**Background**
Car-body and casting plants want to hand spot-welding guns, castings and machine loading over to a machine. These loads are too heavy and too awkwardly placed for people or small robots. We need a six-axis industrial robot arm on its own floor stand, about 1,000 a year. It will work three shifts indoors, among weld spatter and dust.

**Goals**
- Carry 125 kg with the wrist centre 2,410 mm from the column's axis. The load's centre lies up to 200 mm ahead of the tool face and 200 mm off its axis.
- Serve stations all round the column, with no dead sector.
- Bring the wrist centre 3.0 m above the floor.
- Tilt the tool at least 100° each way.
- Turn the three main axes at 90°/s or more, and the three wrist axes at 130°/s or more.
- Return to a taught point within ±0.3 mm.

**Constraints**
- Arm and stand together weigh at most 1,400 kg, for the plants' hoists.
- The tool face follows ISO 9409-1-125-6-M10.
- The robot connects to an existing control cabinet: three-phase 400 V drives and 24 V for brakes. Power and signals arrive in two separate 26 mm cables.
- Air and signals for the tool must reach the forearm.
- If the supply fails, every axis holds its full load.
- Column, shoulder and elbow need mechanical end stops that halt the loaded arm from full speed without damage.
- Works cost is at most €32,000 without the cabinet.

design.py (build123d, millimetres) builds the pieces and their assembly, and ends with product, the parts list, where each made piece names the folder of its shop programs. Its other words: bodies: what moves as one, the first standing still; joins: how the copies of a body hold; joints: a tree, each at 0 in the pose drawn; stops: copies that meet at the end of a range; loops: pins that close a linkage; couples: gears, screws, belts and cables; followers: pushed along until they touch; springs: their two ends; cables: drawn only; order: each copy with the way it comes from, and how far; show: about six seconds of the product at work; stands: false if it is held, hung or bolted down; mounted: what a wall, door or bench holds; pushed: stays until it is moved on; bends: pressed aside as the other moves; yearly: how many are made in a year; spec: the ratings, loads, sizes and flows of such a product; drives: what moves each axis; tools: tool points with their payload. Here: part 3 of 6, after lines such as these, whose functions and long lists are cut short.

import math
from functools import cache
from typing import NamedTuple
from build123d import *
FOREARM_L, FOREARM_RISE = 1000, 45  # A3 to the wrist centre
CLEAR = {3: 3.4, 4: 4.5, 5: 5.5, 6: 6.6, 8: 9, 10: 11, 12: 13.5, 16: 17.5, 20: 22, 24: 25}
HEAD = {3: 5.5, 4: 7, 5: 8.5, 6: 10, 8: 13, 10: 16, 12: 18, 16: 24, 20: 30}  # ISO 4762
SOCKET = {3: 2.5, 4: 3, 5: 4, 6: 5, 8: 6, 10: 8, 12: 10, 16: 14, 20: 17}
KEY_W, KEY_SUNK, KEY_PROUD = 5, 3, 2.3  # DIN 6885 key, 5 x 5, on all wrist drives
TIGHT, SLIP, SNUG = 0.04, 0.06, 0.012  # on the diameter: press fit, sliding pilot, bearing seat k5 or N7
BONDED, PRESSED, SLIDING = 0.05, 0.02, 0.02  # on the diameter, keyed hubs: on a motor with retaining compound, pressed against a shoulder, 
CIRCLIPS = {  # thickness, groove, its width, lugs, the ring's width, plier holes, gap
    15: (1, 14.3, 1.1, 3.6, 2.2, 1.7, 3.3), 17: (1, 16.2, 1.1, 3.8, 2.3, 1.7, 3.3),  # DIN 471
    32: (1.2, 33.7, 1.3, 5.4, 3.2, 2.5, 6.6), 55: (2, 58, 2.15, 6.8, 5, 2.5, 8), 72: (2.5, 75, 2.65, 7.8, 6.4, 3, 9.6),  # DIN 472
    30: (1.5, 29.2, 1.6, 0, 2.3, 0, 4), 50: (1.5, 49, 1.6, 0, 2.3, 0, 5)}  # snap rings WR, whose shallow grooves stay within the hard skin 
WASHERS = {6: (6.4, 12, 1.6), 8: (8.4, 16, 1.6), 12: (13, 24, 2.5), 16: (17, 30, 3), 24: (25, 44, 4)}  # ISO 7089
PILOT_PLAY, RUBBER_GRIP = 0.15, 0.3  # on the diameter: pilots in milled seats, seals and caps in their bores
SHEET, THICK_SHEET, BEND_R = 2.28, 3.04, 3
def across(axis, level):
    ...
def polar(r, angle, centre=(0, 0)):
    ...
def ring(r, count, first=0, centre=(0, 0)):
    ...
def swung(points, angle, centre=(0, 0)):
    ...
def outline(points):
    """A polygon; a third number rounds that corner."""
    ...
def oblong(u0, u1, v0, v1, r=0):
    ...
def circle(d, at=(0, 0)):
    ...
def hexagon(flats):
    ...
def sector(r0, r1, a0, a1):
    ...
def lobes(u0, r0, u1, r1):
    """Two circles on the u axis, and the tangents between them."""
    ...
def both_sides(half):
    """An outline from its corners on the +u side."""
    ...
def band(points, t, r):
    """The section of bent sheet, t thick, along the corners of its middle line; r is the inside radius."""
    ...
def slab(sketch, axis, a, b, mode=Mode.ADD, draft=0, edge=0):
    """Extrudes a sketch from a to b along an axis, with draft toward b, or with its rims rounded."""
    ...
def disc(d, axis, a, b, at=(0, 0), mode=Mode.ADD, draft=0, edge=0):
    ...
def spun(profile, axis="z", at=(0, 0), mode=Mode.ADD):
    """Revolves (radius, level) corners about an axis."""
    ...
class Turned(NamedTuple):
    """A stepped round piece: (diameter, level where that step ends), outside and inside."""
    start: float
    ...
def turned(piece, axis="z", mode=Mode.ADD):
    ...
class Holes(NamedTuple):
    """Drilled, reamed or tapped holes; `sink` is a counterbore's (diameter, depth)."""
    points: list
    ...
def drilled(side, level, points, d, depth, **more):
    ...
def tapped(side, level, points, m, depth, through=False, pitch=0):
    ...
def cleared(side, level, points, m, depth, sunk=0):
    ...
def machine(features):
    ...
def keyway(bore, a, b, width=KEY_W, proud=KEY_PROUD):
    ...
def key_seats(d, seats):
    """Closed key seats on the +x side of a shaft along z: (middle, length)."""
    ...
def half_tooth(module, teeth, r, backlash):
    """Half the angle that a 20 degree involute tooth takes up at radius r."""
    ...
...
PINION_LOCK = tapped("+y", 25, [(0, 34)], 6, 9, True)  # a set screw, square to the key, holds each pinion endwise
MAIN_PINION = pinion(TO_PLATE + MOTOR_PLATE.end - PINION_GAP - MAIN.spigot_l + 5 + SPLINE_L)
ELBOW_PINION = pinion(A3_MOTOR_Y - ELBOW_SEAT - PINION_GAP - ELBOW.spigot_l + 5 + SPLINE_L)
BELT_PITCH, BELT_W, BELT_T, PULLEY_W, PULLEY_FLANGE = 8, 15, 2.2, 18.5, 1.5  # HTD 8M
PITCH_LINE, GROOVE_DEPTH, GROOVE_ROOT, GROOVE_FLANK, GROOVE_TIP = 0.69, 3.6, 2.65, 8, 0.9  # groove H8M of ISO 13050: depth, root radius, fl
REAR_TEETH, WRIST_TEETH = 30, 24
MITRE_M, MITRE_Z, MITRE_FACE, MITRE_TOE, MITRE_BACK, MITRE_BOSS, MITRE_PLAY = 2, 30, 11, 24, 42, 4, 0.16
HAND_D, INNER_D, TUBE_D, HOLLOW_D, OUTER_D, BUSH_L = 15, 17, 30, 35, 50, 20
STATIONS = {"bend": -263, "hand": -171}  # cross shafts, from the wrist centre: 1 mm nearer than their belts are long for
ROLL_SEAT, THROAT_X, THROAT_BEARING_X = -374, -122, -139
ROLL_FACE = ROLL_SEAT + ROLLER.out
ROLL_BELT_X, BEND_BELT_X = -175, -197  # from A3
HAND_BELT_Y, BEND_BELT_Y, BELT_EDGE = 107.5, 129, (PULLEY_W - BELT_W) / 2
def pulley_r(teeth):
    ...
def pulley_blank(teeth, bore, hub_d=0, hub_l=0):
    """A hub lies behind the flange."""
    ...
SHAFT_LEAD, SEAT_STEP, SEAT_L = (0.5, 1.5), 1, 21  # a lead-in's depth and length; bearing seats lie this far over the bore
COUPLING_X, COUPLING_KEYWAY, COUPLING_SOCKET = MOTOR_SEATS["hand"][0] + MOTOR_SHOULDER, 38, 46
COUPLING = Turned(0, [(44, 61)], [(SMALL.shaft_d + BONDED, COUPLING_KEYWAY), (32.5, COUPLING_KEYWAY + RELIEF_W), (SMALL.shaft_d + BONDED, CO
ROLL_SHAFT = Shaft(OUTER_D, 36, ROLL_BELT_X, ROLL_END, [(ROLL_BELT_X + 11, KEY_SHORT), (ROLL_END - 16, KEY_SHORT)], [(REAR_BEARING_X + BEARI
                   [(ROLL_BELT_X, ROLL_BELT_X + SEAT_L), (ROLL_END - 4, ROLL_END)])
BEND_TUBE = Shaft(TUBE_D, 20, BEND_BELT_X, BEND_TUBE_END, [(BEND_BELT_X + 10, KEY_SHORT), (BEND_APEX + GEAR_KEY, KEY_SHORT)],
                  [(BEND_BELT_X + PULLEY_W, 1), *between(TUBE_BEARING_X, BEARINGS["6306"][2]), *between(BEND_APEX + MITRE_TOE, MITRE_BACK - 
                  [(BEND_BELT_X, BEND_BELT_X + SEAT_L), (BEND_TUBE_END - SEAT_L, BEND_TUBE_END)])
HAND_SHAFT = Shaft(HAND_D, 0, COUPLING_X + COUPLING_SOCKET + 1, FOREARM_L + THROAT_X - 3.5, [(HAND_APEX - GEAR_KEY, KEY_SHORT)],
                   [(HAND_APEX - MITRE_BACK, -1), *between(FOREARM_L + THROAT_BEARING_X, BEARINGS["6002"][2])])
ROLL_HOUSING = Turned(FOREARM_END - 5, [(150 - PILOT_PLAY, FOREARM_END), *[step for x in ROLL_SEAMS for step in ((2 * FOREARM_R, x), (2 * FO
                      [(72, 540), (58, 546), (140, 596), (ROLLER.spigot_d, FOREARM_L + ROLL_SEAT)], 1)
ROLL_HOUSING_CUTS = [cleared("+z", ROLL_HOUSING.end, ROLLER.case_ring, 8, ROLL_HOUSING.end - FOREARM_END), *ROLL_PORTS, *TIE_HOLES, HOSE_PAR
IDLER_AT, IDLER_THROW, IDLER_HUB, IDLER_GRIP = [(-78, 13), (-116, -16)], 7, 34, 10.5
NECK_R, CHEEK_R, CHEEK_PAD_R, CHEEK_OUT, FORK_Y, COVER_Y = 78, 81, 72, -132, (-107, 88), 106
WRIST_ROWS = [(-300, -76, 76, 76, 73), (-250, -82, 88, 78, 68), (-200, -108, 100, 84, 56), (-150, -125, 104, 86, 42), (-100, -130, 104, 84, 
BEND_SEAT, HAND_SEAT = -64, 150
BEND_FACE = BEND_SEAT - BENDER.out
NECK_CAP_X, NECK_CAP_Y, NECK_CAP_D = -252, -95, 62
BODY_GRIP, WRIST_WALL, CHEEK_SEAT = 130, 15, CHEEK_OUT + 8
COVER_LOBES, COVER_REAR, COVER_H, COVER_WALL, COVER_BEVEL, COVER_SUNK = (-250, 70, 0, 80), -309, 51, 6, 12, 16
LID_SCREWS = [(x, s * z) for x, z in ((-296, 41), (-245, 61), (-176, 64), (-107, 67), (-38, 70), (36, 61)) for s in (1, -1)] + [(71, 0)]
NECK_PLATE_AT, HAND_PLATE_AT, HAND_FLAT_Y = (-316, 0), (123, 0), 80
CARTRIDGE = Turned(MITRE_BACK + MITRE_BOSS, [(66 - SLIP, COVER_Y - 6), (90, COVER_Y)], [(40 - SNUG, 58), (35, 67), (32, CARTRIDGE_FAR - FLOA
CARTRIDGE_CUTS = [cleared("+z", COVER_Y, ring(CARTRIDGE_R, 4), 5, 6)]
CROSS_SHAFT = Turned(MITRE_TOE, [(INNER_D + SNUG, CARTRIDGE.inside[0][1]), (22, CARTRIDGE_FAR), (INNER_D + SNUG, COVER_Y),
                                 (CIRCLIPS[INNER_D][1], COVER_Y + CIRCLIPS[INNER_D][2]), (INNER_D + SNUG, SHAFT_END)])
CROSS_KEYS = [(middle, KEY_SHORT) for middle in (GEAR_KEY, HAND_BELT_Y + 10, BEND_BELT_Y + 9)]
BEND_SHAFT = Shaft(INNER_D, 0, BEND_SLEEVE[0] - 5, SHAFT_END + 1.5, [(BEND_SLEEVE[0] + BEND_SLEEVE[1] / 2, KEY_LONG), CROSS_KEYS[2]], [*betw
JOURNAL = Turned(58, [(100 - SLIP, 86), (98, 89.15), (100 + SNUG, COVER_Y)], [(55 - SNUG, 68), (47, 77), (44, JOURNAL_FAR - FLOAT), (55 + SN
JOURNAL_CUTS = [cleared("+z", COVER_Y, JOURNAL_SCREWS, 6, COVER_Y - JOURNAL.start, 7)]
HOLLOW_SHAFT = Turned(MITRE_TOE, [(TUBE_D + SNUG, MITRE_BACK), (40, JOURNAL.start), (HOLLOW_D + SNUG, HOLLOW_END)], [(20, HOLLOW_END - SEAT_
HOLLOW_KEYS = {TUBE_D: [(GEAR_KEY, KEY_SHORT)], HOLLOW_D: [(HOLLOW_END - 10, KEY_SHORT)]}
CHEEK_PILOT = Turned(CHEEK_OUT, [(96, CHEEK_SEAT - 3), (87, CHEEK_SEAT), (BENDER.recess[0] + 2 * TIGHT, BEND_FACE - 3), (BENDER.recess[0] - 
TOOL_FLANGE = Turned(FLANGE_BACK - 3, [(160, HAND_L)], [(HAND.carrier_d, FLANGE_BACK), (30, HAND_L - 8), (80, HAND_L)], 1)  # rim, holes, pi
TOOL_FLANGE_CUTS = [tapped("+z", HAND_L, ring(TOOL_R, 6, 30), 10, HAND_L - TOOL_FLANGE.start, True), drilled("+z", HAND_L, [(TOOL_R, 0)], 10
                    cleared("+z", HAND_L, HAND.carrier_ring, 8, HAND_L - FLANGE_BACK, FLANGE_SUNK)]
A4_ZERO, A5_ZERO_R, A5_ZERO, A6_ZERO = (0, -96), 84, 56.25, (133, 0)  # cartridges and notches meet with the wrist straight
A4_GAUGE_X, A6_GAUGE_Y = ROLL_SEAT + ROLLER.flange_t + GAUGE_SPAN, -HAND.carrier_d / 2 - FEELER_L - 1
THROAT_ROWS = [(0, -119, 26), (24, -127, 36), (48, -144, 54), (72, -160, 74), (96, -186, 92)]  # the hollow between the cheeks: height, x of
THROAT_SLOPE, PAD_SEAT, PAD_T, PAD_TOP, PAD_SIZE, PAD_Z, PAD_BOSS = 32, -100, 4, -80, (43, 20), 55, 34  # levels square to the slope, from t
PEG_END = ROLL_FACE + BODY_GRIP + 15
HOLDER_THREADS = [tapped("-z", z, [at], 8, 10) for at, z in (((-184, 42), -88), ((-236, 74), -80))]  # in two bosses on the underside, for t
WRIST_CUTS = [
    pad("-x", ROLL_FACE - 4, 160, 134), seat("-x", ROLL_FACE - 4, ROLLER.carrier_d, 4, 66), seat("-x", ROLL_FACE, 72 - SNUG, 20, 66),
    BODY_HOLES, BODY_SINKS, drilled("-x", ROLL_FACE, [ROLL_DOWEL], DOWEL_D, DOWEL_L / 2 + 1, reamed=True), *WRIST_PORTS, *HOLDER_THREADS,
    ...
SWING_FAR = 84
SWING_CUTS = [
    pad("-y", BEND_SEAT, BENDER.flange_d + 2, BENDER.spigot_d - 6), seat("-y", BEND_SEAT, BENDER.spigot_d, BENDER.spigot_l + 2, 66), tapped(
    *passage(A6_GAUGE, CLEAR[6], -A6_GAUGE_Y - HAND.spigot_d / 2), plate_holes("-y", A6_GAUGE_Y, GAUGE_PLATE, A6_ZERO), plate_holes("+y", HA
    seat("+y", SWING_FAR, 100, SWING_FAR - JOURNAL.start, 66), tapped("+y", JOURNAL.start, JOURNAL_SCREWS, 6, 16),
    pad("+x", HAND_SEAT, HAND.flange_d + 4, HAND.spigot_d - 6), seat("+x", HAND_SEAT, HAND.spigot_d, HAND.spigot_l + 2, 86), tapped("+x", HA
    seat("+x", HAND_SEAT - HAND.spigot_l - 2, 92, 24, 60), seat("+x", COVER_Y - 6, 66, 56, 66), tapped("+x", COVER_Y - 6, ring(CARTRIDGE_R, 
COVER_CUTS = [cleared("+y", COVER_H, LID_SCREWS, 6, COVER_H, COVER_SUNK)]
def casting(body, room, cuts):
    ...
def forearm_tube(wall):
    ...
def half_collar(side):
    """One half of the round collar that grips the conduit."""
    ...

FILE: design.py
@cache
def forearm_body():
    with BuildPart() as bracket:  # for the conduit
        slab(oblong(-42, 42, 0, CLAMP_L, 10), "y", -108, -4)
        half_collar(-1)
    (roll_x, _), (bend_x, _), (hand_x, _) = MOTOR_SEATS.values()
    with BuildPart() as body:
        add(forearm_tube(0))
        spun([(0, 440), (94, 440), (FOREARM_R, 478, 20), (FOREARM_R, FOREARM_END), (0, FOREARM_END)], "x", AXIS)
        spun([(0, ELBOW_SEAT), (ELBOW_R, ELBOW_SEAT), (ELBOW_R + 2, A3_MOTOR_Y - 12, 20), (148, A3_MOTOR_Y), (0, A3_MOTOR_Y)], "y")
        slab(outline([(bend_x, 244), (-130, 244, 60), (-70, 140), (-70, -140), (-124, -178, 30), (roll_x, -178), (roll_x, FOREARM_RISE - MOTOR_BOSS), (bend_x - 14, FOREARM_RISE - MOTOR_BOSS),
                      (bend_x - 14, FOREARM_RISE + MOTOR_BOSS), (bend_x, FOREARM_RISE + MOTOR_BOSS)]), "y", -CASE_Y, CASE_Y, edge=4)  # belt case
        for x, post in zip((bend_x, roll_x), POSTS):
            slab(both_sides(post), "x", x, x + GUARD_GRIP, edge=POST_EDGE)
        for (x, _), side in zip(BELT_SEATS, (-1, 1)):
            near, (wide, deep) = FOREARM_RISE + side * MOTOR_BOSS, SPANNER_WAY
            slab(outline([(x - 1, near), (x + deep, near, 3), (x + deep, near + side * wide, 3), (x - 1, near + side * wide)]), "y", -CASE_Y, CASE_Y, Mode.SUBTRACT)
        slab(centred((MOTOR_BOSS, MOTOR_BOSS), AXIS, 14), "x", hand_x, -200)
        slab(outline([(60, -36), (260, -26, 8), (260, 0, 8), (196, 112, 8), (60, 126)]), "y", SIDE_Y, -60)  # flat beside the elbow, and the tall web that carries it on upward
        slab(outline([(-130, 90), (182, 90), (180, 155, 4), (-118, 208, 12)]), "y", SIDE_Y, SIDE_Y + 16)
        slab(outline([(320, -95), (352, -113, 20), (488, -110, 10), (500, -92)]), "z", -40, 34)  # pad on the flank
        add(CLAMP_FRAME * bracket.part)
        (upper, _), (lower, _) = LINK_ENDS
        flanks = [(LINK_FLAT_AT - 22, WEDGE_FACE), (LINK_FLAT_AT + 22, WEDGE_FACE), (LINK_FLAT_AT + 22, WEDGE_FACE + 18)]
        slab(outline(swung(flanks, lower) + swung([(u, -v) for u, v in flanks[::-1]], upper)), "y", WEDGE_Y, -90)
        disc(PLUG_BOSS, "z", -ELBOW_PORT_Z, ELBOW_PORT_Z, ELBOW_PORT)
        for x, y, z in FLANK_BOSSES:
            disc(16, "y", y + 8, y, (x, z))
        disc(30, "y", -96, PLUG_SEAT[1], PLUG_SEAT[::2])
        for x, z in FIXTURE_LUGS:
            slab(oblong(x - 14, x + 14, z - 26, z + 10, 9), "y", -FIXTURE_LUG_Y, FIXTURE_LUG_Y)
        slab(outline([(-20, -150), (-8, -222, 10), (48, -222, 10), (64, -150)]), "y", *A3_LUG_Y)  # lug for the zeroing cartridge
        for x, down, half in zip(RAIL_SCREWS, (26, 74), (24, 21)):  # bosses for the rail
            extrude(RAIL_FRAME * oblong(x - half, x + half, -46, 46, 18), -down, taper=-3)
        extrude(RAIL_FRAME * centred((GUARD_GRIP, CASE_Y)), 20, mode=Mode.SUBTRACT)
    return body.part


@cache
def forearm_room():
    with BuildPart() as room:
        add(forearm_tube(FOREARM_WALL))
        slab(oblong(0, 100, -200, 200), "y", -130, 130, Mode.SUBTRACT)
        disc(2 * ELBOW_R - 6, "y", ELBOW_SEAT, ELBOW_WALL_Y + 15, mode=Mode.SUBTRACT)
        spun([(0, 460), (84, 460), (84, 500, 8), (62, 506), (62, FOREARM_END), (0, FOREARM_END)], "x", AXIS)
        slab(circle(2 * ELBOW_R - 32) - oblong(-200, -125, -200, 200), "y", ELBOW_WALL_Y + 15, A3_MOTOR_Y - 20)
        disc(64, "y", ELBOW_WALL_Y, ELBOW_SEAL_Y + 5, mode=Mode.SUBTRACT)  # boss for the seal
        disc(38, "y", ELBOW_WALL_Y - 4, ELBOW_SEAL_Y + 6)
        disc(ELBOW.spigot_d - 6, "y", ELBOW_SEAT, ELBOW_WALL_Y - 3)
        for side in (1, -1):  # oil pockets, each in a rib
            disc(40, "z", side * (ELBOW_SUMP - 20), side * ELBOW_R, ELBOW_PORT, Mode.SUBTRACT)
            disc(20, "y", ELBOW_WALL_Y - 4, ELBOW_PORT[1] + 7, (0, side * ELBOW_SUMP))
        disc(120, "y", A3_MOTOR_Y - 25, A3_MOTOR_Y)
        slab(outline([(REAR_WALL_X, -164), (REAR_WALL_X, 228), (-164, 240), (-164, 260), (-201, 260), (-201, -6), (-186, -6), (-179, -13), (-179, -164)]), "y", -56, 56)
        slab(outline([(REAR_WALL_X, -160), (REAR_WALL_X, 228), (-201, 228), (-201, -6), (-186, -6), (-179, -13), (-179, -160)]), "y", -CASE_ROOM, CASE_ROOM)
        slab(outline([(-160, 112), (-128, 112, 8), (-96, 146, 8), (-140, 222, 20), (-160, 226)]), "y", -CASE_ROOM, CASE_ROOM)
        slab(outline([(-160, -100), (-138, -100, 8), (-100, -140, 6), (-130, -160, 8), (-160, -160)]), "y", -CASE_ROOM, CASE_ROOM)
        slab(oblong(-201, -166, 250, 282, 8), "y", -46, 46)
        slab(oblong(-179, -144, -244, -150, 8), "y", -42, 42)
        for x, z in MOTOR_SEATS.values():
            disc(100, "x", x, -170, (0, z))
        disc(116, "x", MOTOR_SEATS["hand"][0], -212, AXIS)
        disc(65, "x", -160, -120, AXIS)
    return room.part


def make_forearm():
    return casting(forearm_body(), forearm_room(), FOREARM_CUTS)


def sloped(sketch, low, high, start=-200, draft=0):
    """A prism along x, between two levels of the throat's upper slope."""
    with BuildPart(mode=Mode.PRIVATE) as prism:
        slab(sketch, "x", start, -60, draft=draft)
        slab(Rot(0, 0, THROAT_SLOPE) * oblong(low, high, 0, 250), "y", -60, 60, Mode.INTERSECT)
    return prism.part


def make_wrist_buffer():
    with BuildPart() as buffer:
        add(sloped(centred(PAD_SIZE, (0, PAD_Z), PAD_SIZE[1] - 1), PAD_SEAT, PAD_SEAT + PAD_T))
        add(sloped(circle(PAD_BOSS + 2, (0, PAD_Z)), PAD_SEAT + 1, PAD_TOP, PEG_END, 2))
        for at in ROLLER.carrier_ring[:3]:  # pegs
            add(sloped(circle(WASHER_SEAT + 2 * RUBBER_GRIP, at), -200, PAD_SEAT + 1, PEG_END))
    return buffer.part

@cache
def wrist_body():
    with BuildPart() as gap:
        rows = [(-z, *rest) for z, *rest in THROAT_ROWS[:0:-1]] + THROAT_ROWS
        loft([across("z", z) * outline([(x, FORK_Y[0], r), (120, FORK_Y[0]), (120, FORK_Y[1]), (x, FORK_Y[1], r)]) for z, x, r in rows])
        for turn in (0, 180):  # seats of the buffers
            add(Rot(turn, 0, 0) * sloped(centred([v + 1 for v in PAD_SIZE], (0, PAD_Z), PAD_SIZE[1]), PAD_SEAT, PAD_TOP + 20))
        disc(CAP_D + 14, "x", THROAT_X, -100)
    with BuildPart() as body:
        loft([across("x", x) * oblong(y0, y1, -half, half, r) for x, y0, y1, half, r in WRIST_ROWS])
        disc(2 * NECK_R, "x", ROLL_FACE - 4, -292)
        spun([(0, CHEEK_OUT), (CHEEK_R, CHEEK_OUT, 7), (CHEEK_R, COVER_Y - 1, 4), (0, COVER_Y - 1)], "y")
        slab(lobes(*COVER_LOBES), "y", FORK_Y[1] - 6, COVER_Y)
        boss = NECK_CAP_D / 2 + 12
        slab(Pos(NECK_CAP_X, 0) * (circle(2 * boss) + outline([(0, 0), (0, -boss), (boss, -boss, 9), (boss, 0)])), "y", -40, NECK_CAP_Y, draft=4)
        for holes in HOLDER_THREADS:
            x, y, z = holes.points[0]
            disc(22, "z", z, z + 36, (x, y))
        add(gap.part, mode=Mode.SUBTRACT)
        spun([(0, THROAT_X - 12), (CAP_D / 2 + 12, THROAT_X - 12), (CAP_D / 2 + 5, THROAT_X), (0, THROAT_X)], "x")  # boss round the hand shaft's cap
        spun([(0, NECK_CAP_Y), (boss - 7, NECK_CAP_Y), (boss + 16, NECK_CAP_Y - 20), (0, NECK_CAP_Y - 20)], "y", (NECK_CAP_X, 0), Mode.SUBTRACT)
        disc(2 * CHEEK_PAD_R, "y", FORK_Y[0] - 1, BEND_FACE)
        slab(Rot(0, 0, A5_ZERO) * oblong(70, A5_ZERO_R + 11, -12, 12, 8), "y", CHEEK_OUT, FORK_Y[0] - 1)  # lugs for the zeroing cartridges
        slab(oblong(-12, 12, A4_ZERO[1] - 9, 12 - NECK_R, 8), "x", ROLL_FACE, A4_GAUGE_X)
        slab(oblong(NECK_PLATE_AT[0] - 6, -290, -36, 36, 4), "y", 56, COVER_Y)
        spun([(0, CHEEK_SEAT), (71, CHEEK_SEAT), (73, CHEEK_OUT - 3), (0, CHEEK_OUT - 3)], "y", mode=Mode.SUBTRACT)
        disc(116, "y", FORK_Y[1] - 1, COVER_Y, mode=Mode.SUBTRACT)
    return body.part


@cache
def wrist_room():
    w = WRIST_WALL
    with BuildPart() as pockets:
        loft([across("x", x) * oblong(y0 + w, y1 - w, w - half, half - w, r - w) for x, y0, y1, half, r in WRIST_ROWS[1:4]])
        with BuildPart(mode=Mode.INTERSECT):
            slab(outline([(-244, -70), (-172, -70), (-156, -40), (-156, 40), (-172, 70), (-244, 70)]), "y", -120, -46)
            slab(oblong(-244, -160, -26, 26), "y", -48, 0)
    with BuildPart() as room:
        spun([(0, ROLL_FACE - 4), (33, ROLL_FACE - 4), (33, -158), (22, THROAT_BEARING_X - 4), (0, THROAT_BEARING_X - 4)], "x")
        add(pockets.part)
        for x in STATIONS.values():
            disc(67, "y", 10, 46, (x, 0))
            disc(60, "y", 40, COVER_Y, (x, 0))
        for side in (1, -1):  # lightening holes under the belt cover
            disc(26, "y", 42, COVER_Y, (sum(STATIONS.values()) / 2, side * 40))
        disc(54, "y", NECK_CAP_Y, -10, (NECK_CAP_X, 0))
        disc(42, "x", THROAT_BEARING_X - 4, THROAT_X, mode=Mode.SUBTRACT)  # boss for the hand shaft's bearing
        disc(26, "x", THROAT_BEARING_X - 5, THROAT_X)
    return room.part


def make_wrist_body():
    return casting(wrist_body(), wrist_room(), WRIST_CUTS)


@cache
def swing_body():
    with BuildPart() as body:
        spun([(0, 30), (70, 30), (77, 100, 80), (HAND.flange_d / 2, HAND_SEAT), (0, HAND_SEAT)], "x")
        slab(centred((14, 30), A6_ZERO, 5), "y", A6_GAUGE_Y, -66)  # pad for the zeroing cartridge
        slab(centred((23, 35), HAND_PLATE_AT, 5), "y", 62, HAND_FLAT_Y)  # pad for the plate
        disc(BENDER.flange_d + 8, "y", -110, BEND_SEAT, mode=Mode.SUBTRACT)
        spun([(0, BEND_SEAT), (BENDER.flange_d / 2, BEND_SEAT), (BENDER.flange_d / 2, -30, 20), (85, -10, 30), (78, 74, 16), (60, SWING_FAR), (0, SWING_FAR)], "y")
    return body.part


@cache
def swing_room():
    with BuildPart() as room:
        disc(67, "y", BEND_SEAT, SWING_FAR)
        disc(67, "x", 10, 46)
        disc(60, "x", 40, HAND_SEAT)
    return room.part


def make_swing_housing():
    return casting(swing_body(), swing_room(), SWING_CUTS)


@cache
def cover_body():
    def shell(wall, bevel):
        x0, r0, x1, r1 = COVER_LOBES
        side = wall + bool(wall)
        with BuildPart(mode=Mode.PRIVATE) as solid:
            slab(lobes(x0, r0 - side, x1, r1 - side) - oblong(-400, COVER_REAR + side, -99, 99), "y", 0, COVER_H - wall, draft=2)
            chamfer(solid.faces().sort_by(Axis.Y)[-1].edges(), bevel)
        return solid.part
    with BuildPart() as room:
        add(shell(COVER_WALL, COVER_BEVEL - 4))
        for at in LID_SCREWS:
            disc(22, "y", COVER_H, 0, at, Mode.SUBTRACT, draft=2)
    with BuildPart() as body:
        add(shell(0, COVER_BEVEL))
        add(room.part, mode=Mode.SUBTRACT)
        for x, z in LID_SCREWS:  # a scallop in the bevel at each screw
            outward = math.degrees(math.atan2(z, x - min(max(x, COVER_LOBES[0]), COVER_LOBES[2])))
            slab(Pos(x, z) * Rot(0, 0, outward) * lobes(0, 7.5, 14, 9), "y", COVER_H - COVER_SUNK + 4, COVER_H, Mode.SUBTRACT)
    return body.part


def make_belt_cover():
    return casting(cover_body(), None, COVER_CUTS)


@cache
def guard_body():
    def shell(wall):
        return loft([across("x", x) * both_sides([(w - wall, -wall), (w - wall, h - wall, r - wall)]) for x, w, h, r in GUARD_ROWS], mode=Mode.PRIVATE)

    with BuildPart() as room:
        add(shell(GUARD_WALL + 1))
        slab(oblong(GUARD_ROWS[-1][0] + GUARD_WALL + 1, -GUARD_FOOT, -100, 100), "z", -20, 100, Mode.INTERSECT)
    with BuildPart() as body:
        add(shell(0))
        add(room.part, mode=Mode.SUBTRACT)
        slab(centred((SMALL.square / 2 + 3, GUARD_ARCH), r=8), "x", -GUARD_FOOT - 1, 0, Mode.SUBTRACT)
    return body.part


def make_motor_guard():
    return casting(guard_body(), None, GUARD_CUTS)


@cache
def rear_eye_body():
    with BuildPart() as body:
        spun([(0, -EYE_W), (EYE_R - 2, -EYE_W, 8), (EYE_R, 0), (EYE_R - 2, EYE_W, 8), (0, EYE_W)], "y")
        slab(oblong(-BLOCK, BLOCK, -BLOCK, BLOCK, 5), "x", 52, EYE_FACE)
        slab(oblong(-EYE_W + 3, EYE_W - 3, -BLOCK, BLOCK, 5), "x", 20, 56)
        spun([(0, 60), (AIR_ROOM / 2, 60, 10), (AIR_ROOM / 2, EYE_FACE), (0, EYE_FACE)], "x", mode=Mode.SUBTRACT)
        disc(PIVOT_CORE, "y", -EYE_W, EYE_W, mode=Mode.SUBTRACT)
    return body.part


def make_rear_eye():
    return casting(rear_eye_body(), None, REAR_EYE_CUTS)


@cache
def rod_eye_body():
    with BuildPart() as body:
        spun([(0, -NECK_L), (NECK_D / 2, -NECK_L), (NECK_D / 2, -72, 10), (ROD_EYE_W - 1, -60, 10), (ROD_EYE_W - 1, -32), (0, -32)], "x")
        spun([(0, -ROD_EYE_W), (ROD_EYE_R - 1, -ROD_EYE_W, 3), (ROD_EYE_R, 0), (ROD_EYE_R - 1, ROD_EYE_W, 3), (0, ROD_EYE_W)], "y")
        disc(PIVOT_CORE, "y", -ROD_EYE_W, ROD_EYE_W, mode=Mode.SUBTRACT)
    return body.part


def make_rod_eye():
    return casting(rod_eye_body(), None, ROD_EYE_CUTS)


# ---------------------------------------------------------------- stand, drum and boxes
def plate(sketch, t, cuts=()):
    with BuildPart() as piece:
        slab(sketch, "z", 0, t)
        machine(cuts)
    return piece.part


def pierced(sketch, d, points):
    return sketch - [circle(d, p) for p in points]


def stand_outline():
    quarter = [(PLATE_X, PLATE_Y - PLATE_CUT), (PLATE_X - PLATE_CUT, PLATE_Y)]
    half = quarter + [(-x, y) for x, y in quarter[::-1]]
    return outline(half + [(-x, -y) for x, y in half])


def make_stand_plate():
    with BuildPart() as piece:
        slab(stand_outline(), "z", -PLATE_T, 0)
        chamfer(piece.edges().filter_by(Plane.XY), PLATE_EDGE)
        machine(PLATE_CUTS)
    return piece.part


def make_leg_flange():
    return plate(centred((LEG / 2, LEG_FLANGE / 2), r=LEG_EDGE), LEG_L)


def make_leg_web():
    return plate(centred((LEG_WEB / 2, LEG / 2 - LEG_FLANGE), r=0), LEG_L)


def foot_outline():
    return pierced(oblong(-FOOT / 2, FOOT / 2, -FOOT / 2, FOOT / 2, 15), ANCHOR_D, [*FOOT_HOLES, (0, 0)])


def make_stand_foot():
    return plate(foot_outline(), FOOT_T)


def drum_sheet(r, end):
    """Rolled sheet from the drum's front end to an angle."""
    with BuildPart() as sheet:
        slab(sector(r, r + SHEET, DRUM_FROM, end), "z", DRUM_Z[0] - DRUM_MID, DRUM_Z[1] - DRUM_MID)
        machine([Holes([Vector(*polar(r + SHEET, a), z - DRUM_MID)], Vector(*polar(1, a)), DRUM_HOLE, SHEET, through=True) for a, z in DRUM_SCREWS if a < end])
    return sheet.part


def make_drum_shell():
    return drum_sheet(DRUM_R, DRUM_TO)


def make_drum_strap():
    return drum_sheet(DRUM_R + SHEET, LAP_TO)


BEAD_R = DRUM_R + SHEET + BEAD_D / 2


def make_drum_bead():
    with BuildPart() as bead:
        revolve(Plane.XZ * circle(BEAD_D, (BEAD_R, 0)), Axis.Z, BEAD_TO - BEAD_FROM)
    return bead.part


BOX_LINE = [(BOX_X[0], SHEET / 2 - BOX_Y), (BOX_X[1] - SHEET / 2, SHEET / 2 - BOX_Y), (BOX_X[1] - SHEET / 2, BOX_Y)]
TRAY_LINE = [(TRAY_Y[0], TRAY_H), (TRAY_Y[0], SHEET / 2), (TRAY_Y[1], SHEET / 2), (TRAY_Y[1], TRAY_H)]
PANEL_PLAY = 0.4


def centred(half, at=(0, 0), r=4):
    return oblong(at[0] - half[0], at[0] + half[0], at[1] - half[1], at[1] + half[1], r)


def make_box_case():
    with BuildPart() as case:
        slab(band(BOX_LINE, SHEET, BEND_R), "z", *BOX_Z)
        slab(centred(DOOR_OPENING, (0, BOX_MID), 8), "x", BOX_X[1] - 10, BOX_X[1] + 1, Mode.SUBTRACT)
    return case.part


def side_outline():
    side = pierced(oblong(BOX_X[0], BOX_X[1] - SHEET, *BOX_Z), ELBOW_THREAD + PANEL_PLAY, [at for at, _ in ELBOWS])
    return pierced(side, BULKHEAD_D + PANEL_PLAY, AIR_INLETS)


def make_box_side():
    return plate(side_outline(), SHEET)


def floor_outline():
    corner = BEND_R + SHEET
    return outline([(BOX_X[0], -BOX_Y), (BOX_X[1], -BOX_Y, corner), (BOX_X[1], BOX_Y), (BOX_X[0], BOX_Y)])


def back_outline():
    return pierced(centred((BOX_Y - SHEET, BOX_MID - BOX_Z[0]), (0, BOX_MID), 0), CLEAR[8], BOX_SCREWS) - circle(CLEAR[6], BOX_EARTH) - circle(GROMMET_D, BOX_WAY)


def door_outline():
    return pierced(centred(DOOR_SIZE, (0, BOX_MID), 6), LATCH_D + PANEL_PLAY, [HANDLE_AT])


def make_box_floor():
    return plate(floor_outline(), SHEET)


def make_box_lid():
    return plate(floor_outline(), SHEET)


def make_box_back():
    return plate(back_outline(), SHEET)


def make_box_door():
    return plate(door_outline(), SHEET)


def make_plug_tray():
    with BuildPart() as tray:
        slab(band(TRAY_LINE, SHEET, BEND_R), "x", *TRAY_X)
    return tray.part


def tray_end_outline():
    y0, y1 = TRAY_Y[0] - SHEET / 2, TRAY_Y[1] + SHEET / 2
    return outline([(y0, TRAY_H), (y0, 0, BEND_R + SHEET), (y1, 0, BEND_R + SHEET), (y1, TRAY_H)])


def make_tray_end():
    return plate(tray_end_outline(), SHEET)


def tray_cover_outline():
    return oblong(TRAY_X[0] - SHEET, TRAY_X[1] + SHEET, TRAY_Y[0] - SHEET / 2, TRAY_Y[0] + TRAY_COVER_L, 2)


def make_tray_cover():
    return plate(tray_cover_outline(), SHEET)


def small_outline(sizes):
    face = pierced(centred(sizes[0], r=4), CLEAR[4], sizes[1])
    return face - circle(18) if sizes is GAUGE_PLATE else face


def make_gauge_plate():
    return plate(small_outline(GAUGE_PLATE), SHEET)


def make_neck_plate():
    return plate(small_outline(NECK_PLATE), SHEET)


def make_hand_plate():
    return plate(small_outline(HAND_PLATE), SHEET)


def column_cover_outline():
    return pierced(outline(COVER_OUTLINE), CLEAR[8], COVER_SCREWS)


def make_column_cover():
    return plate(column_cover_outline(), THICK_SHEET)


def window_outline():
    return centred((WINDOW_PLATE, WINDOW_PLATE), r=10)


def make_window_plate():
    return plate(window_outline(), THICK_SHEET)


def guide_outline():
    return pierced(pierced(outline(GUIDE_OUTLINE), CLEAR[6], GUIDE_SCREWS), CLEAR[5], swung(BAR_SCREWS, BAR_SLANT, BAR_AT))


def make_plate_bar():
    return plate(centred(BAR_SIZE), BAR_T, BAR_CUTS)


def make_cable_plate():
    return plate(guide_outline(), THICK_SHEET)


RAIL_LINE = [((THICK_SHEET - RAIL_W) / 2, RAIL_H), ((THICK_SHEET - RAIL_W) / 2, THICK_SHEET / 2), (RAIL_W / 2, THICK_SHEET / 2)]
RAIL_CUTS = [tapped("-y", -RAIL_W / 2, RAIL_STUDS, 6, THICK_SHEET, True)]


def make_rail():
    with BuildPart() as rail:
        slab(band(RAIL_LINE, THICK_SHEET, RAIL_R), "x", *RAIL_L)
        machine([cleared("+z", THICK_SHEET, [(x, 0) for x in RAIL_SCREWS], 10, THICK_SHEET), *RAIL_CUTS])
    return rail.part


def make_strap():
    with BuildPart() as strap:
        slab(band(STRAP_LINE, STRAP_T, STRAP_R), "y", -STRAP_W / 2, STRAP_W / 2)
        machine([cleared("+z", BLOCK + STRAP_T, [(STRAP_FOOT, 0)], 8, STRAP_T), cleared("+x", VALVE_X[1] + STRAP_T, [(0, ACCUMULATOR_Z)], 8, STRAP_T)])
    return strap.part


def make_board():
    return plate(pierced(centred([v / 2 for v in BOARD_SIZE], r=BOARD_CORNER), 3.2, BOARD_HOLES), BOARD_T)


# ---------------------------------------------------------------- milled pieces
STOP_CUTS = [drilled("+x", STOP_X[1], [(0, STOP_T / 2)], STOP_PIN_D, STOP_X[1] - STOP_X[0], through=True, reamed=True)]


def stop_outline():
    (inner, outer), nose = STOP_X, STOP_ARM - STOP_BUFFER[0] / 2
    return outline([(inner, -22, 4), (outer, -22, 4), (outer, STOP_L, 4), (STOP_NOSE, STOP_L, 4), (STOP_NOSE, nose, 20), (inner, nose - 60, 20)])


def dog_outline(stock=0):
    (tip, root, top), (narrow, wide) = DOG_Z, DOG_TOOTH
    half = [(narrow, tip, 4), (wide, root, 3), (DOG_HALF, root, 3), (DOG_HALF, top + stock)]
    return outline(half + [(-p[0], *p[1:]) for p in half[::-1]])


def make_stop_dog():
    return plate(dog_outline(), DOG_T, DOG_CUTS)


def slide_outline():
    slot = lobes(-SLIDE_TRAVEL / 2, CLEAR[8] / 2, SLIDE_TRAVEL / 2, CLEAR[8] / 2)
    return centred((SMALL.square / 2, SMALL.square / 2 - 3), r=8) + oblong(-44, SLIDE[0], -SLIDE[1] - 2, SLIDE[1] + 2, 4) - circle(SMALL.spigot_d) - [Pos(at) * slot for at in SLIDE_SLOTS]


def make_motor_slide():
    return plate(slide_outline(), SLIDE_T, SLIDE_CUTS)


def make_trailing_stop():
    return plate(stop_outline(), STOP_T, STOP_CUTS)


def segment_outline():
    return sector(*SEGMENT_R, *SEGMENT_ARC)


def make_stop_segment():
    return plate(segment_outline(), SEGMENT_T, SEGMENT_CUTS)


def make_valve_block():
    with BuildPart() as block:
        slab(oblong(-BLOCK, BLOCK, -BLOCK, VALVE_TOP), "x", *VALVE_X)
        machine(VALVE_CUTS)
    return block.part


# ---------------------------------------------------------------- turned pieces
def round_piece(steps, cuts=(), keys=()):
    with BuildPart() as piece:
        turned(steps)
        machine(cuts)
        key_seats(steps.outside[0][0], keys)
    return piece.part


def make_motor_plate():
    return round_piece(MOTOR_PLATE, MOTOR_PLATE_CUTS)


def make_roll_housing():
    return round_piece(ROLL_HOUSING, ROLL_HOUSING_CUTS)


def make_segment_sleeve():
    return round_piece(SEGMENT_SLEEVE)


def make_cartridge():
    return round_piece(CARTRIDGE, CARTRIDGE_CUTS)


def make_cross_shaft():
    return round_piece(CROSS_SHAFT, keys=CROSS_KEYS)


def make_hollow_shaft():
    with BuildPart() as shaft:
        turned(HOLLOW_SHAFT)
        for d, seats in HOLLOW_KEYS.items():
            key_seats(d + SNUG, seats)
    return shaft.part


def make_cheek_pilot():
    return round_piece(CHEEK_PILOT)


def vee(level):
    """The section of a zero notch in a face at this level."""
    return outline([(0, level - NOTCH_DEPTH), (NOTCH_DEPTH + 1, level + 1), (-NOTCH_DEPTH - 1, level + 1)])


def make_zero_notch():
    with BuildPart() as pin:
        turned(NOTCH)
        slab(vee(NOTCH_H), "x", -NOTCH_D, NOTCH_D, Mode.SUBTRACT)
    return pin.part


def make_journal():
    return round_piece(JOURNAL, JOURNAL_CUTS)


def make_tool_flange():
    return round_piece(TOOL_FLANGE, TOOL_FLANGE_CUTS)


def make_barrel():
    return round_piece(BARREL)


def make_gland():
    return round_piece(GLAND)


def make_piston():
    return round_piece(PISTON)


def make_pivot_pin():
    return round_piece(PIVOT_PIN, [PULLER])


def make_lug_pin():
    return round_piece(LUG_PIN, [LUG_PULLER])


def make_eye_cap():
    return round_piece(EYE_CAP)


def make_piston_rod():
    with BuildPart() as rod:
        turned(PISTON_ROD)
        for side in (1, -1):
            slab(oblong(*sorted((side * ROD_FLATS / 2, side * ROD_D)), -ROD_D, ROD_D), "z", FLATS_FROM, FLATS_FROM + FLATS_L, Mode.SUBTRACT)
        machine(ROD_CUTS)
    return rod.part


def make_tie_rod():
    with BuildPart() as rod:
        disc(TIE_D, "z", *TIE_X)
    return rod.part

def long_shaft(shaft):
    r, bore, (deep, lead) = shaft.d / 2, shaft.bore / 2, SHAFT_LEAD
    with BuildPart() as piece:
        spun([(bore, shaft.start), (r - deep, shaft.start), (r, shaft.start + lead), (r, shaft.end - lead), (r - deep, shaft.end), (bore, shaft.end)])
        key_seats(shaft.d, shaft.keys)
        for d, start, end in shaft.grooves:
            slab(circle(2 * shaft.d) - circle(d), "z", start, end, Mode.SUBTRACT)
        for start, end in shaft.seats:
            disc(shaft.bore + SEAT_STEP, "z", start, end, mode=Mode.SUBTRACT)
    return piece.part


def make_bend_shaft():
    return long_shaft(BEND_SHAFT)


def make_roll_tube():
    return long_shaft(ROLL_SHAFT)


def make_bend_tube():
    return long_shaft(BEND_TUBE)


def make_hand_shaft():
    half = (HAND_SQUARE - SQUARE_PLAY) / 2
    with BuildPart() as shaft:
        add(long_shaft(HAND_SHAFT))
        slab(circle(2 * HAND_D) - centred((half, half), r=0), "z", HAND_SHAFT.start, HAND_SHAFT.start + HAND_SQUARE_L, Mode.SUBTRACT)
    return shaft.part


def make_coupling():
    with BuildPart() as sleeve:
        turned(COUPLING)
        slab(centred((HAND_SQUARE / 2,) * 2, r=0), "z", COUPLING.start, COUPLING.end, Mode.SUBTRACT)
        keyway(SMALL.shaft_d, COUPLING.start, COUPLING_KEYWAY, SMALL.key_w, MOTOR_KEY_PROUD)
    return sleeve.part


def spline_outline(module, teeth, grow=0):
    """Involute teeth; `grow` widens them into the sleeve that takes them."""
    pitch_r = module * teeth / 2
    radii = [pitch_r - 1.25 * module + grow, pitch_r - 0.55 * module, pitch_r, pitch_r + 0.5 * module, pitch_r + module + 3 * grow]
    flank = [(r, math.degrees(half_tooth(module, teeth, r, SPLINE_PLAY - 3 * grow))) for r in radii]
    flank[0] = (flank[0][0], flank[0][1] + 0.7)
    tooth = [(r, -a) for r, a in flank] + flank[::-1]
    return outline([polar(r, a + 360 * k / teeth) for k in range(teeth) for r, a in tooth])


def pinion_shaft(steps):
    with BuildPart() as shaft:
        turned(steps)
        slab(circle(40) - spline_outline(SPLINE_M, SPLINE_Z), "z", steps.end - SPLINE_L, steps.end, Mode.SUBTRACT)
        keyway(BIG.shaft_d, 0, PINION_KEYWAY, BIG.key_w, MOTOR_KEY_PROUD)
        machine([PINION_LOCK])
    return shaft.part


def make_main_pinion():
    return pinion_shaft(MAIN_PINION)


def make_elbow_pinion():
    return pinion_shaft(ELBOW_PINION)


MOTOR_BELT_Z = round(ROLL_BELT_X - MOTOR_SEATS["roll"][0] + SLIDE_T, 1)  # from a belt motor's flange
PULLEYS = {  # teeth, bore, keyway width and depth, and a hub that reaches to a shoulder or a bearing
    "motor": (REAR_TEETH, SMALL.shaft_d + BONDED, SMALL.key_w, MOTOR_KEY_PROUD, 40, MOTOR_BELT_Z - MOTOR_SHOULDER),
    "roll": (REAR_TEETH, OUTER_D - TIGHT, KEY_W, KEY_PROUD, 57.5, REAR_BEARING_X - ROLL_BELT_X - PULLEY_W), "bend": (REAR_TEETH, TUBE_D - PRESSED, KEY_W, KEY_PROUD),
    "wrist": (WRIST_TEETH, INNER_D - PRESSED, KEY_W, KEY_PROUD), "hollow": (WRIST_TEETH, HOLLOW_D - PRESSED, KEY_W, KEY_PROUD, 42, HAND_BELT_Y - COVER_Y)}
PULLER_HOLES = tapped("+z", PULLEY_W, ring(26, 2, 90), 6, PULLEY_W, True)  # the bend pulley is drawn off through the seat of A6's motor, and the wrist then comes away


def groove_centres(teeth):
    """For a groove on +x: the centres of its root and of its tip radius on the +y side, and the way from the root's centre to that flank."""
    root, flank, out = Vector(pulley_r(teeth) - GROOVE_DEPTH + GROOVE_ROOT, 0), Vector(polar(1, GROOVE_FLANK)), Vector(polar(1, GROOVE_FLANK + 90))
    foot = root + out * (GROOVE_ROOT + GROOVE_TIP)
    return root, foot + flank * (math.sqrt((pulley_r(teeth) - GROOVE_TIP) ** 2 - foot.dot(out) ** 2) - foot.dot(flank)), out


def belt_grooves(teeth, start):
    root, tip, out = groove_centres(teeth)
    up = tip.normalized()
    with BuildSketch() as one_groove:
        with BuildLine():
            RadiusArc(root - Vector(GROOVE_ROOT, 0), root + out * GROOVE_ROOT, GROOVE_ROOT)
            Line(root + out * GROOVE_ROOT, tip - out * GROOVE_TIP)
            RadiusArc(tip - out * GROOVE_TIP, tip + up * GROOVE_TIP, -GROOVE_TIP)
            Polyline(tip + up * GROOVE_TIP, tip + up * 3, ((tip + up * 3).X, 0))
            mirror(about=Plane.XZ)
        make_face()
    with BuildSketch(Plane.XY.offset(start)) as grooves:
        with PolarLocations(0, teeth, 180 / teeth):
            add(one_groove.sketch)
    extrude(grooves.sketch, PULLEY_W, mode=Mode.SUBTRACT)


def pulley(kind, cuts=()):
    teeth, bore, key_w, proud, *hub = PULLEYS[kind]
    blank = pulley_blank(teeth, bore, *hub)
    with BuildPart() as wheel:
        turned(blank)
        belt_grooves(teeth, PULLEY_FLANGE)
        keyway(bore, blank.start, blank.end, key_w, proud)
        machine(cuts)
    return wheel.part


def make_motor_pulley():
    return pulley("motor")


def make_roll_pulley():
    return pulley("roll")


def make_bend_pulley():
    return pulley("bend", [PULLER_HOLES])


def make_wrist_pulley():
    return pulley("wrist")


def make_hollow_pulley():
    return pulley("hollow")


# ---------------------------------------------------------------- bought pieces
def stepped(start, outside, inside=(), edge=0.5):
    return round_piece(Turned(start, outside, list(inside), edge))


@cache
def make_screw(m, length):
    with BuildPart() as screw:
        spun([(0, -length), (m / 2 - 0.5, -length), (m / 2, 0.5 - length), (m / 2, 0), (HEAD[m] / 2, 0), (HEAD[m] / 2, 0.9 * m), (HEAD[m] / 2 - 0.1 * m, m), (0, m)])
        slab(hexagon(SOCKET[m]), "z", 0.45 * m, m, Mode.SUBTRACT)
    return screw.part


def hexagon_piece(flats, high, shank=0, length=0, bore=0, top=()):
    """A bolt, nut, plug or valve: a hexagon on z = 0, a thread below it, and round steps above."""
    with BuildPart() as piece:
        slab(hexagon(flats), "z", 0, high)
        spun([(0, 0), (0.6 * flats, 0), (0.6 * flats, high - 0.06 * flats), (0.48 * flats, high), (0, high)], mode=Mode.INTERSECT)
        if shank:
            disc(shank, "z", -length, 0)
        if top:
            turned(Turned(high, list(top), edge=1))
        if bore:
            disc(bore, "z", 0, high, mode=Mode.SUBTRACT)
    return piece.part


def make_zeroing_cartridge():
    with BuildPart() as cartridge:
        add(hexagon_piece(15, 6, GAUGE_THREAD, 10, top=[(13, 15)]))
        spun([(0, -FEELER_L), (1.5, 2 - FEELER_L), (1.5, 0), (0, 0)])
    return cartridge.part


def make_standoff():
    with BuildPart() as post:
        add(hexagon_piece(5.5, STANDOFF_L, 3, 6))
        disc(3, "z", STANDOFF_L - 7, STANDOFF_L, mode=Mode.SUBTRACT)
    return post.part


def make_set_screw(m, length):
    with BuildPart() as screw:
        spun([(0, -length), (m / 2 - 1, -length), (m / 2, 1 - length), (m / 2, 0), (0, 0)])
        slab(hexagon(m / 2), "z", -3.5, 0, Mode.SUBTRACT)
    return screw.part


def make_oil_plug():
    with BuildPart() as plug:
        turned(Turned(-14, [(20, 0), (27, 4)]))
        slab(hexagon(10), "z", -4, 4, Mode.SUBTRACT)
    return plug.part


def make_port_plug(d, length):
    with BuildPart() as plug:
        turned(Turned(-length, [(d, 0)]))
        slab(hexagon(d / 2), "z", -length / 2, 0, Mode.SUBTRACT)
    return plug.part


def make_grommet(length, far_lip):
    """Its lip lies on z = 0, and its body fills the hole below."""
    body = [(GROMMET_LIP, -length), (GROMMET_D + RUBBER_GRIP, 0)] if far_lip else [(GROMMET_D + 5 * RUBBER_GRIP, 0)]
    return stepped(-length - GROMMET_RIM * far_lip, [*body, (GROMMET_LIP, GROMMET_RIM)], [(CONDUIT_GRIP, GROMMET_RIM)])


def make_conduit_clip():
    """The screw's hole is the origin, and the conduit runs along y."""
    with BuildPart() as clip:
        slab(pierced(oblong(-CLIP_W / 2, CLIP_REACH - 6, -CLIP_W / 2, CLIP_W / 2), 8.4, [(0, 0)]), "z", 0, CLIP_T)
        disc(2 * CLIP_RISE, "y", -CLIP_W / 2, CLIP_W / 2, (CLIP_REACH, CLIP_RISE))
        disc(CONDUIT_GRIP, "y", -CLIP_W / 2, CLIP_W / 2, (CLIP_REACH, CLIP_RISE), Mode.SUBTRACT)
    return clip.part


def make_lead_seal():
    with BuildPart() as seal:
        turned(Turned(-SLEEVE_L, [(GROMMET_D + 15 * RUBBER_GRIP, 0), (GROMMET_LIP, GROMMET_RIM)]))
        for at, d in SIDE_LEADS:
            disc(d - RUBBER_GRIP, "z", -SLEEVE_L, GROMMET_RIM, at, Mode.SUBTRACT)
    return seal.part


def make_idler_hub():
    """The screw's hole is the origin; a hexagon key beside it turns the eccentric."""
    with BuildPart() as hub:
        disc(20, "z", COVER_Y - HAND_BELT_Y, 1)
        add(Pos(IDLER_THROW, 0) * stepped(0, [(IDLER_HUB, 6), (IDLER_HUB + 3, 12), (IDLER_HUB, PULLEY_W)]))
        machine([cleared("+z", PULLEY_W, [(0, 0)], 8, PULLEY_W + 2, PULLEY_W - IDLER_GRIP)])
        slab(Pos(IDLER_THROW + 9, 0) * hexagon(6), "z", IDLER_GRIP, PULLEY_W, Mode.SUBTRACT)
    return hub.part


def make_idler_roller():
    with BuildPart() as roller:
        turned(Turned(0, [(2 * pulley_r(WRIST_TEETH), PULLEY_W)], [(IDLER_HUB + 0.1, 5.95), (IDLER_HUB + 3.1, 12.05), (IDLER_HUB + 0.1, PULLEY_W)]))
        belt_grooves(WRIST_TEETH, 0)
    return roller.part


def make_cover_screw():
    d, length = COVER_SHOULDER
    with BuildPart() as screw:
        turned(Turned(-9, [(6, 0), (d, length), (13, length + 4)], edge=0.3))
        slab(hexagon(4), "z", length + 1, length + 4, Mode.SUBTRACT)
    return screw.part


def make_cover_gasket():
    return plate(offset(outline(COVER_OPENING), GASKET_W) - outline(COVER_OPENING), GASKET_T)


def make_stop_pin():
    with BuildPart() as pin:
        turned(Turned(-22, [(STOP_PIN_THREAD, 0), (STOP_PIN_D - 0.05, STOP_PIN_L + 0.25), (30, STOP_PIN_L + 14)], edge=0.3))
        slab(hexagon(10), "z", STOP_PIN_L + 6, STOP_PIN_L + 14, Mode.SUBTRACT)
    return pin.part


def make_base_pin(flattened=False):
    """The head stands on the plate of the stand; a flattened head locates only across the line between the two pins."""
    with BuildPart() as pin:
        turned(Turned(-PIN_SHANK_L, [(PIN_SHANK, 0), (BASE_PIN_D - SLIP / 2, BASE_PIN_L)], edge=1))
        if flattened:
            slab(circle(2 * BASE_PIN_D) - outline([(15, 0), (0, 8), (-15, 0), (0, -8)]), "z", 0, BASE_PIN_L, Mode.SUBTRACT)
    return pin.part


def make_buffer():
    return plate(centred((BUFFER_T / 2, BUFFER_W / 2), r=3), BUFFER_L, [cleared("+z", BUFFER_L, [(0, 0)], 6, BUFFER_L, BUFFER_L - BUFFER_GRIP)])


def make_stud_buffer(d, high, stud, length):
    return stepped(-length, [(stud, 0), (d, high)], edge=1)


def make_washer(m):
    bore, outside, thick = WASHERS[m]
    return stepped(0, [(outside, thick)], [(bore, thick)], 0)


def make_cap(d, thick):
    return stepped(0, [(d + RUBBER_GRIP, thick)], [(d - 6, thick - 2), (0, thick)])


def make_circlip(d):
    thick, groove_d, _, lug, wide, hole, gap = CIRCLIPS[d]
    r, off = groove_d / 2, gap / 2 + hole
    with BuildPart() as clip:
        with BuildSketch() as flat:
            with Locations((0, 0.2 * wide)):
                Circle(r + 0.8 * wide)
            with Locations((-off, -0.6 * r), (off, -0.6 * r)):
                Rectangle(2 * hole, r + lug, align=(Align.CENTER, Align.MAX))
            Circle(r + lug, mode=Mode.INTERSECT)
            Circle(r, mode=Mode.SUBTRACT)
            Rectangle(gap, r + 2 * lug, align=(Align.CENTER, Align.MAX), mode=Mode.SUBTRACT)
            fillet(flat.vertices(), 0.15 * wide)
            with Locations(*[(side * off, -math.sqrt((r + lug - hole) ** 2 - off ** 2)) for side in (-1, 1)]):
                Circle(hole / 2, mode=Mode.SUBTRACT)
        extrude(amount=thick)
    return clip.part


def make_snap_ring(d):
    thick, groove_d, _, _, wide, _, gap = CIRCLIPS[d]
    return plate(circle(groove_d + 2 * wide) - circle(groove_d) - oblong(-gap / 2, gap / 2, -d, 0), thick)


def make_bore_circlip(d):
    thick, groove_d, _, lug, wide, hole, gap = CIRCLIPS[d]
    r, off = groove_d / 2, gap / 2 + hole
    turn = math.asin(off / (r - lug + hole))
    with BuildPart() as clip:
        with BuildSketch() as flat:
            Circle(r + wide)
            with Locations((0, -0.2 * wide)):
                Circle(r - 0.8 * wide, mode=Mode.SUBTRACT)
            with Locations(Rot(0, 0, math.degrees(turn)) * Pos(-gap / 4, -r)):
                Rectangle(2 * hole + gap / 2, 2 * lug)
            mirror(about=Plane.YZ)
            Circle(r, mode=Mode.INTERSECT)
            Rectangle(gap, 2 * r, align=(Align.CENTER, Align.MAX), mode=Mode.SUBTRACT)
            fillet(flat.vertices(), 0.2 * wide)
            with Locations(*[(side * off, -off / math.tan(turn)) for side in (-1, 1)]):
                Circle(hole / 2, mode=Mode.SUBTRACT)
        extrude(amount=thick)
    return clip.part


def make_grease_nipple():
    with BuildPart() as nipple:
        slab(Rot(0, 0, 30) * hexagon(7), "z", 0, 3)
        spun([(0, -5.5), (2.4, -5.5), (3, -4.9), (3, 3), (2.45, 4.4), (2.45, 5.8), (3.25, 6.8), (3.25, 7.9), (1.6, 10.5), (0, 10.5)])
        disc(2, "z", 10, 10.5, mode=Mode.SUBTRACT)
        with Locations((0, 0, 9.6)):
            Sphere(0.9)
        disc(2.5, "z", -5.5, 3, mode=Mode.SUBTRACT)
    return nipple.part


def make_needle_bearing(size):
    bore, outside, width = BEARINGS[size]
    return stepped(0, [(outside + PRESSED, width)], [(bore + 1, 1.5), (bore + 0.03, width - 1.5), (bore + 1, width)], 0.3)


def make_key(length):
    reach = (length - KEY_W) / 2
    return plate(lobes(-reach, KEY_W / 2, reach, KEY_W / 2), KEY_W)


def bearing_rings(bore, outside, width, outer_width=0):
    split, third, inset = bore + 0.4 * (outside - bore), width / 3, (width - (outer_width or width)) / 2
    return (stepped(0, [(split - 1, third), (split + 2, 2 * third), (split - 1, width)], [(bore, width)]),
            stepped(inset, [(outside, width - inset)], [(split - 0.9, third - 0.05), (split + 2.1, 2 * third + 0.05), (split - 0.9, width - inset)], 0.5))


def make_lip_seal(bore, outside, width):
    """Its back lies on z = 0, and its open side faces the oil."""
    r, R, wall = bore / 2, (outside + RUBBER_GRIP) / 2, 2 if width > 5 else 1.2
    with BuildPart() as seal:
        spun([(r + 0.4 * wall, 0), (R - 0.5, 0), (R, 0.5), (R, width), (R - 0.8 * wall, width), (R - 0.9 * wall, wall), (r + wall, wall), (r + wall, width - wall / 2),
              (r + 0.3 * wall, width - wall / 2), (r - wall / 4, width - 1.25 * wall)])
    return seal.part


def make_o_ring(bore, cord):
    with BuildPart() as seal:
        Torus((bore + cord) / 2, cord / 2)
    return seal.part


def make_belt(teeth, centres, idler=None):
    def loop(r):
        return offset(outline([(0, 0), idler, (centres, 0)]), r) if idler else lobes(0, r, centres, r)
    return plate(loop(pulley_r(teeth) + BELT_T) - loop(pulley_r(teeth)), BELT_W)


def make_mitre_gear(bore):
    """Straight bevel gear; the apex is the origin, and a tooth lies on +x."""
    half, pitch_r = math.sqrt(0.5), MITRE_M * MITRE_Z / 2
    toe = 1 - MITRE_FACE * half / pitch_r
    cone = lambda h, k=1: (k * (pitch_r + h * half), k * (pitch_r - h * half))  # h: height over the pitch cone at the heel
    flank = [(cone(h)[0] / cone(h)[1], math.degrees(half_tooth(MITRE_M, MITRE_Z / half, pitch_r / half + h, MITRE_PLAY)) / half) for h in (-1.25 * MITRE_M, -0.7, 0.7, MITRE_M)]
    tooth = [(r, -a) for r, a in flank] + flank[::-1]
    hub = bore / 2 + 7
    with BuildPart() as gear:
        toe_end, heel_end = [[(*polar(r * z, a + 360 * k / MITRE_Z), z) for k in range(MITRE_Z) for r, a in tooth] for z in (19, 36)]
        flanks = [(toe_end[k - 1], toe_end[k], heel_end[k], heel_end[k - 1]) for k in range(len(toe_end))]
        add(Solid(Shell([Face(Wire.make_polygon(corners)) for corners in (toe_end[::-1], heel_end, *flanks)])).fix())
        spun([(0, MITRE_TOE), (toe * 2 * pitch_r - MITRE_TOE, MITRE_TOE), cone(2.6, toe), cone(2.6), cone(-5), (0, cone(-5)[1])], mode=Mode.INTERSECT)
        disc(2 * hub, "z", 32, MITRE_BACK)
        if bore == INNER_D:
            disc(bore + 8, "z", MITRE_BACK, MITRE_BACK + MITRE_BOSS)
        disc(bore - PRESSED, "z", 20, 50, mode=Mode.SUBTRACT)
        keyway(bore, 20, 50)
    return gear.part


def make_reducer_case(unit, *cuts):
    back, half, spigot = -unit.spigot_l, unit.carrier_d / 2 + 0.05, (unit.spigot_d - PILOT_PLAY) / 2
    front = unit.flange_t + (unit is ELBOW) * 14
    with BuildPart() as case:
        spun([(half, back), (spigot - 1, back), (spigot, back + 1), (spigot, 0), (unit.flange_d / 2, 0), (unit.flange_d / 2, unit.flange_t - 1),
              (unit.flange_d / 2 - 1, unit.flange_t), *([(half + 10, unit.flange_t), (half + 10, front)] if front > unit.flange_t else []), (half, front),
              (half, 16.05), (half + 3, 16.05), (half + 3, 3.95), (half, 3.95)])
        machine([cleared("+z", unit.flange_t, unit.case_ring, unit.screw, unit.flange_t, unit.sunk), *cuts])
    return case.part


def input_back(unit):
    return 5 - unit.spigot_l if unit.pilot_d else 1 - unit.spigot_l
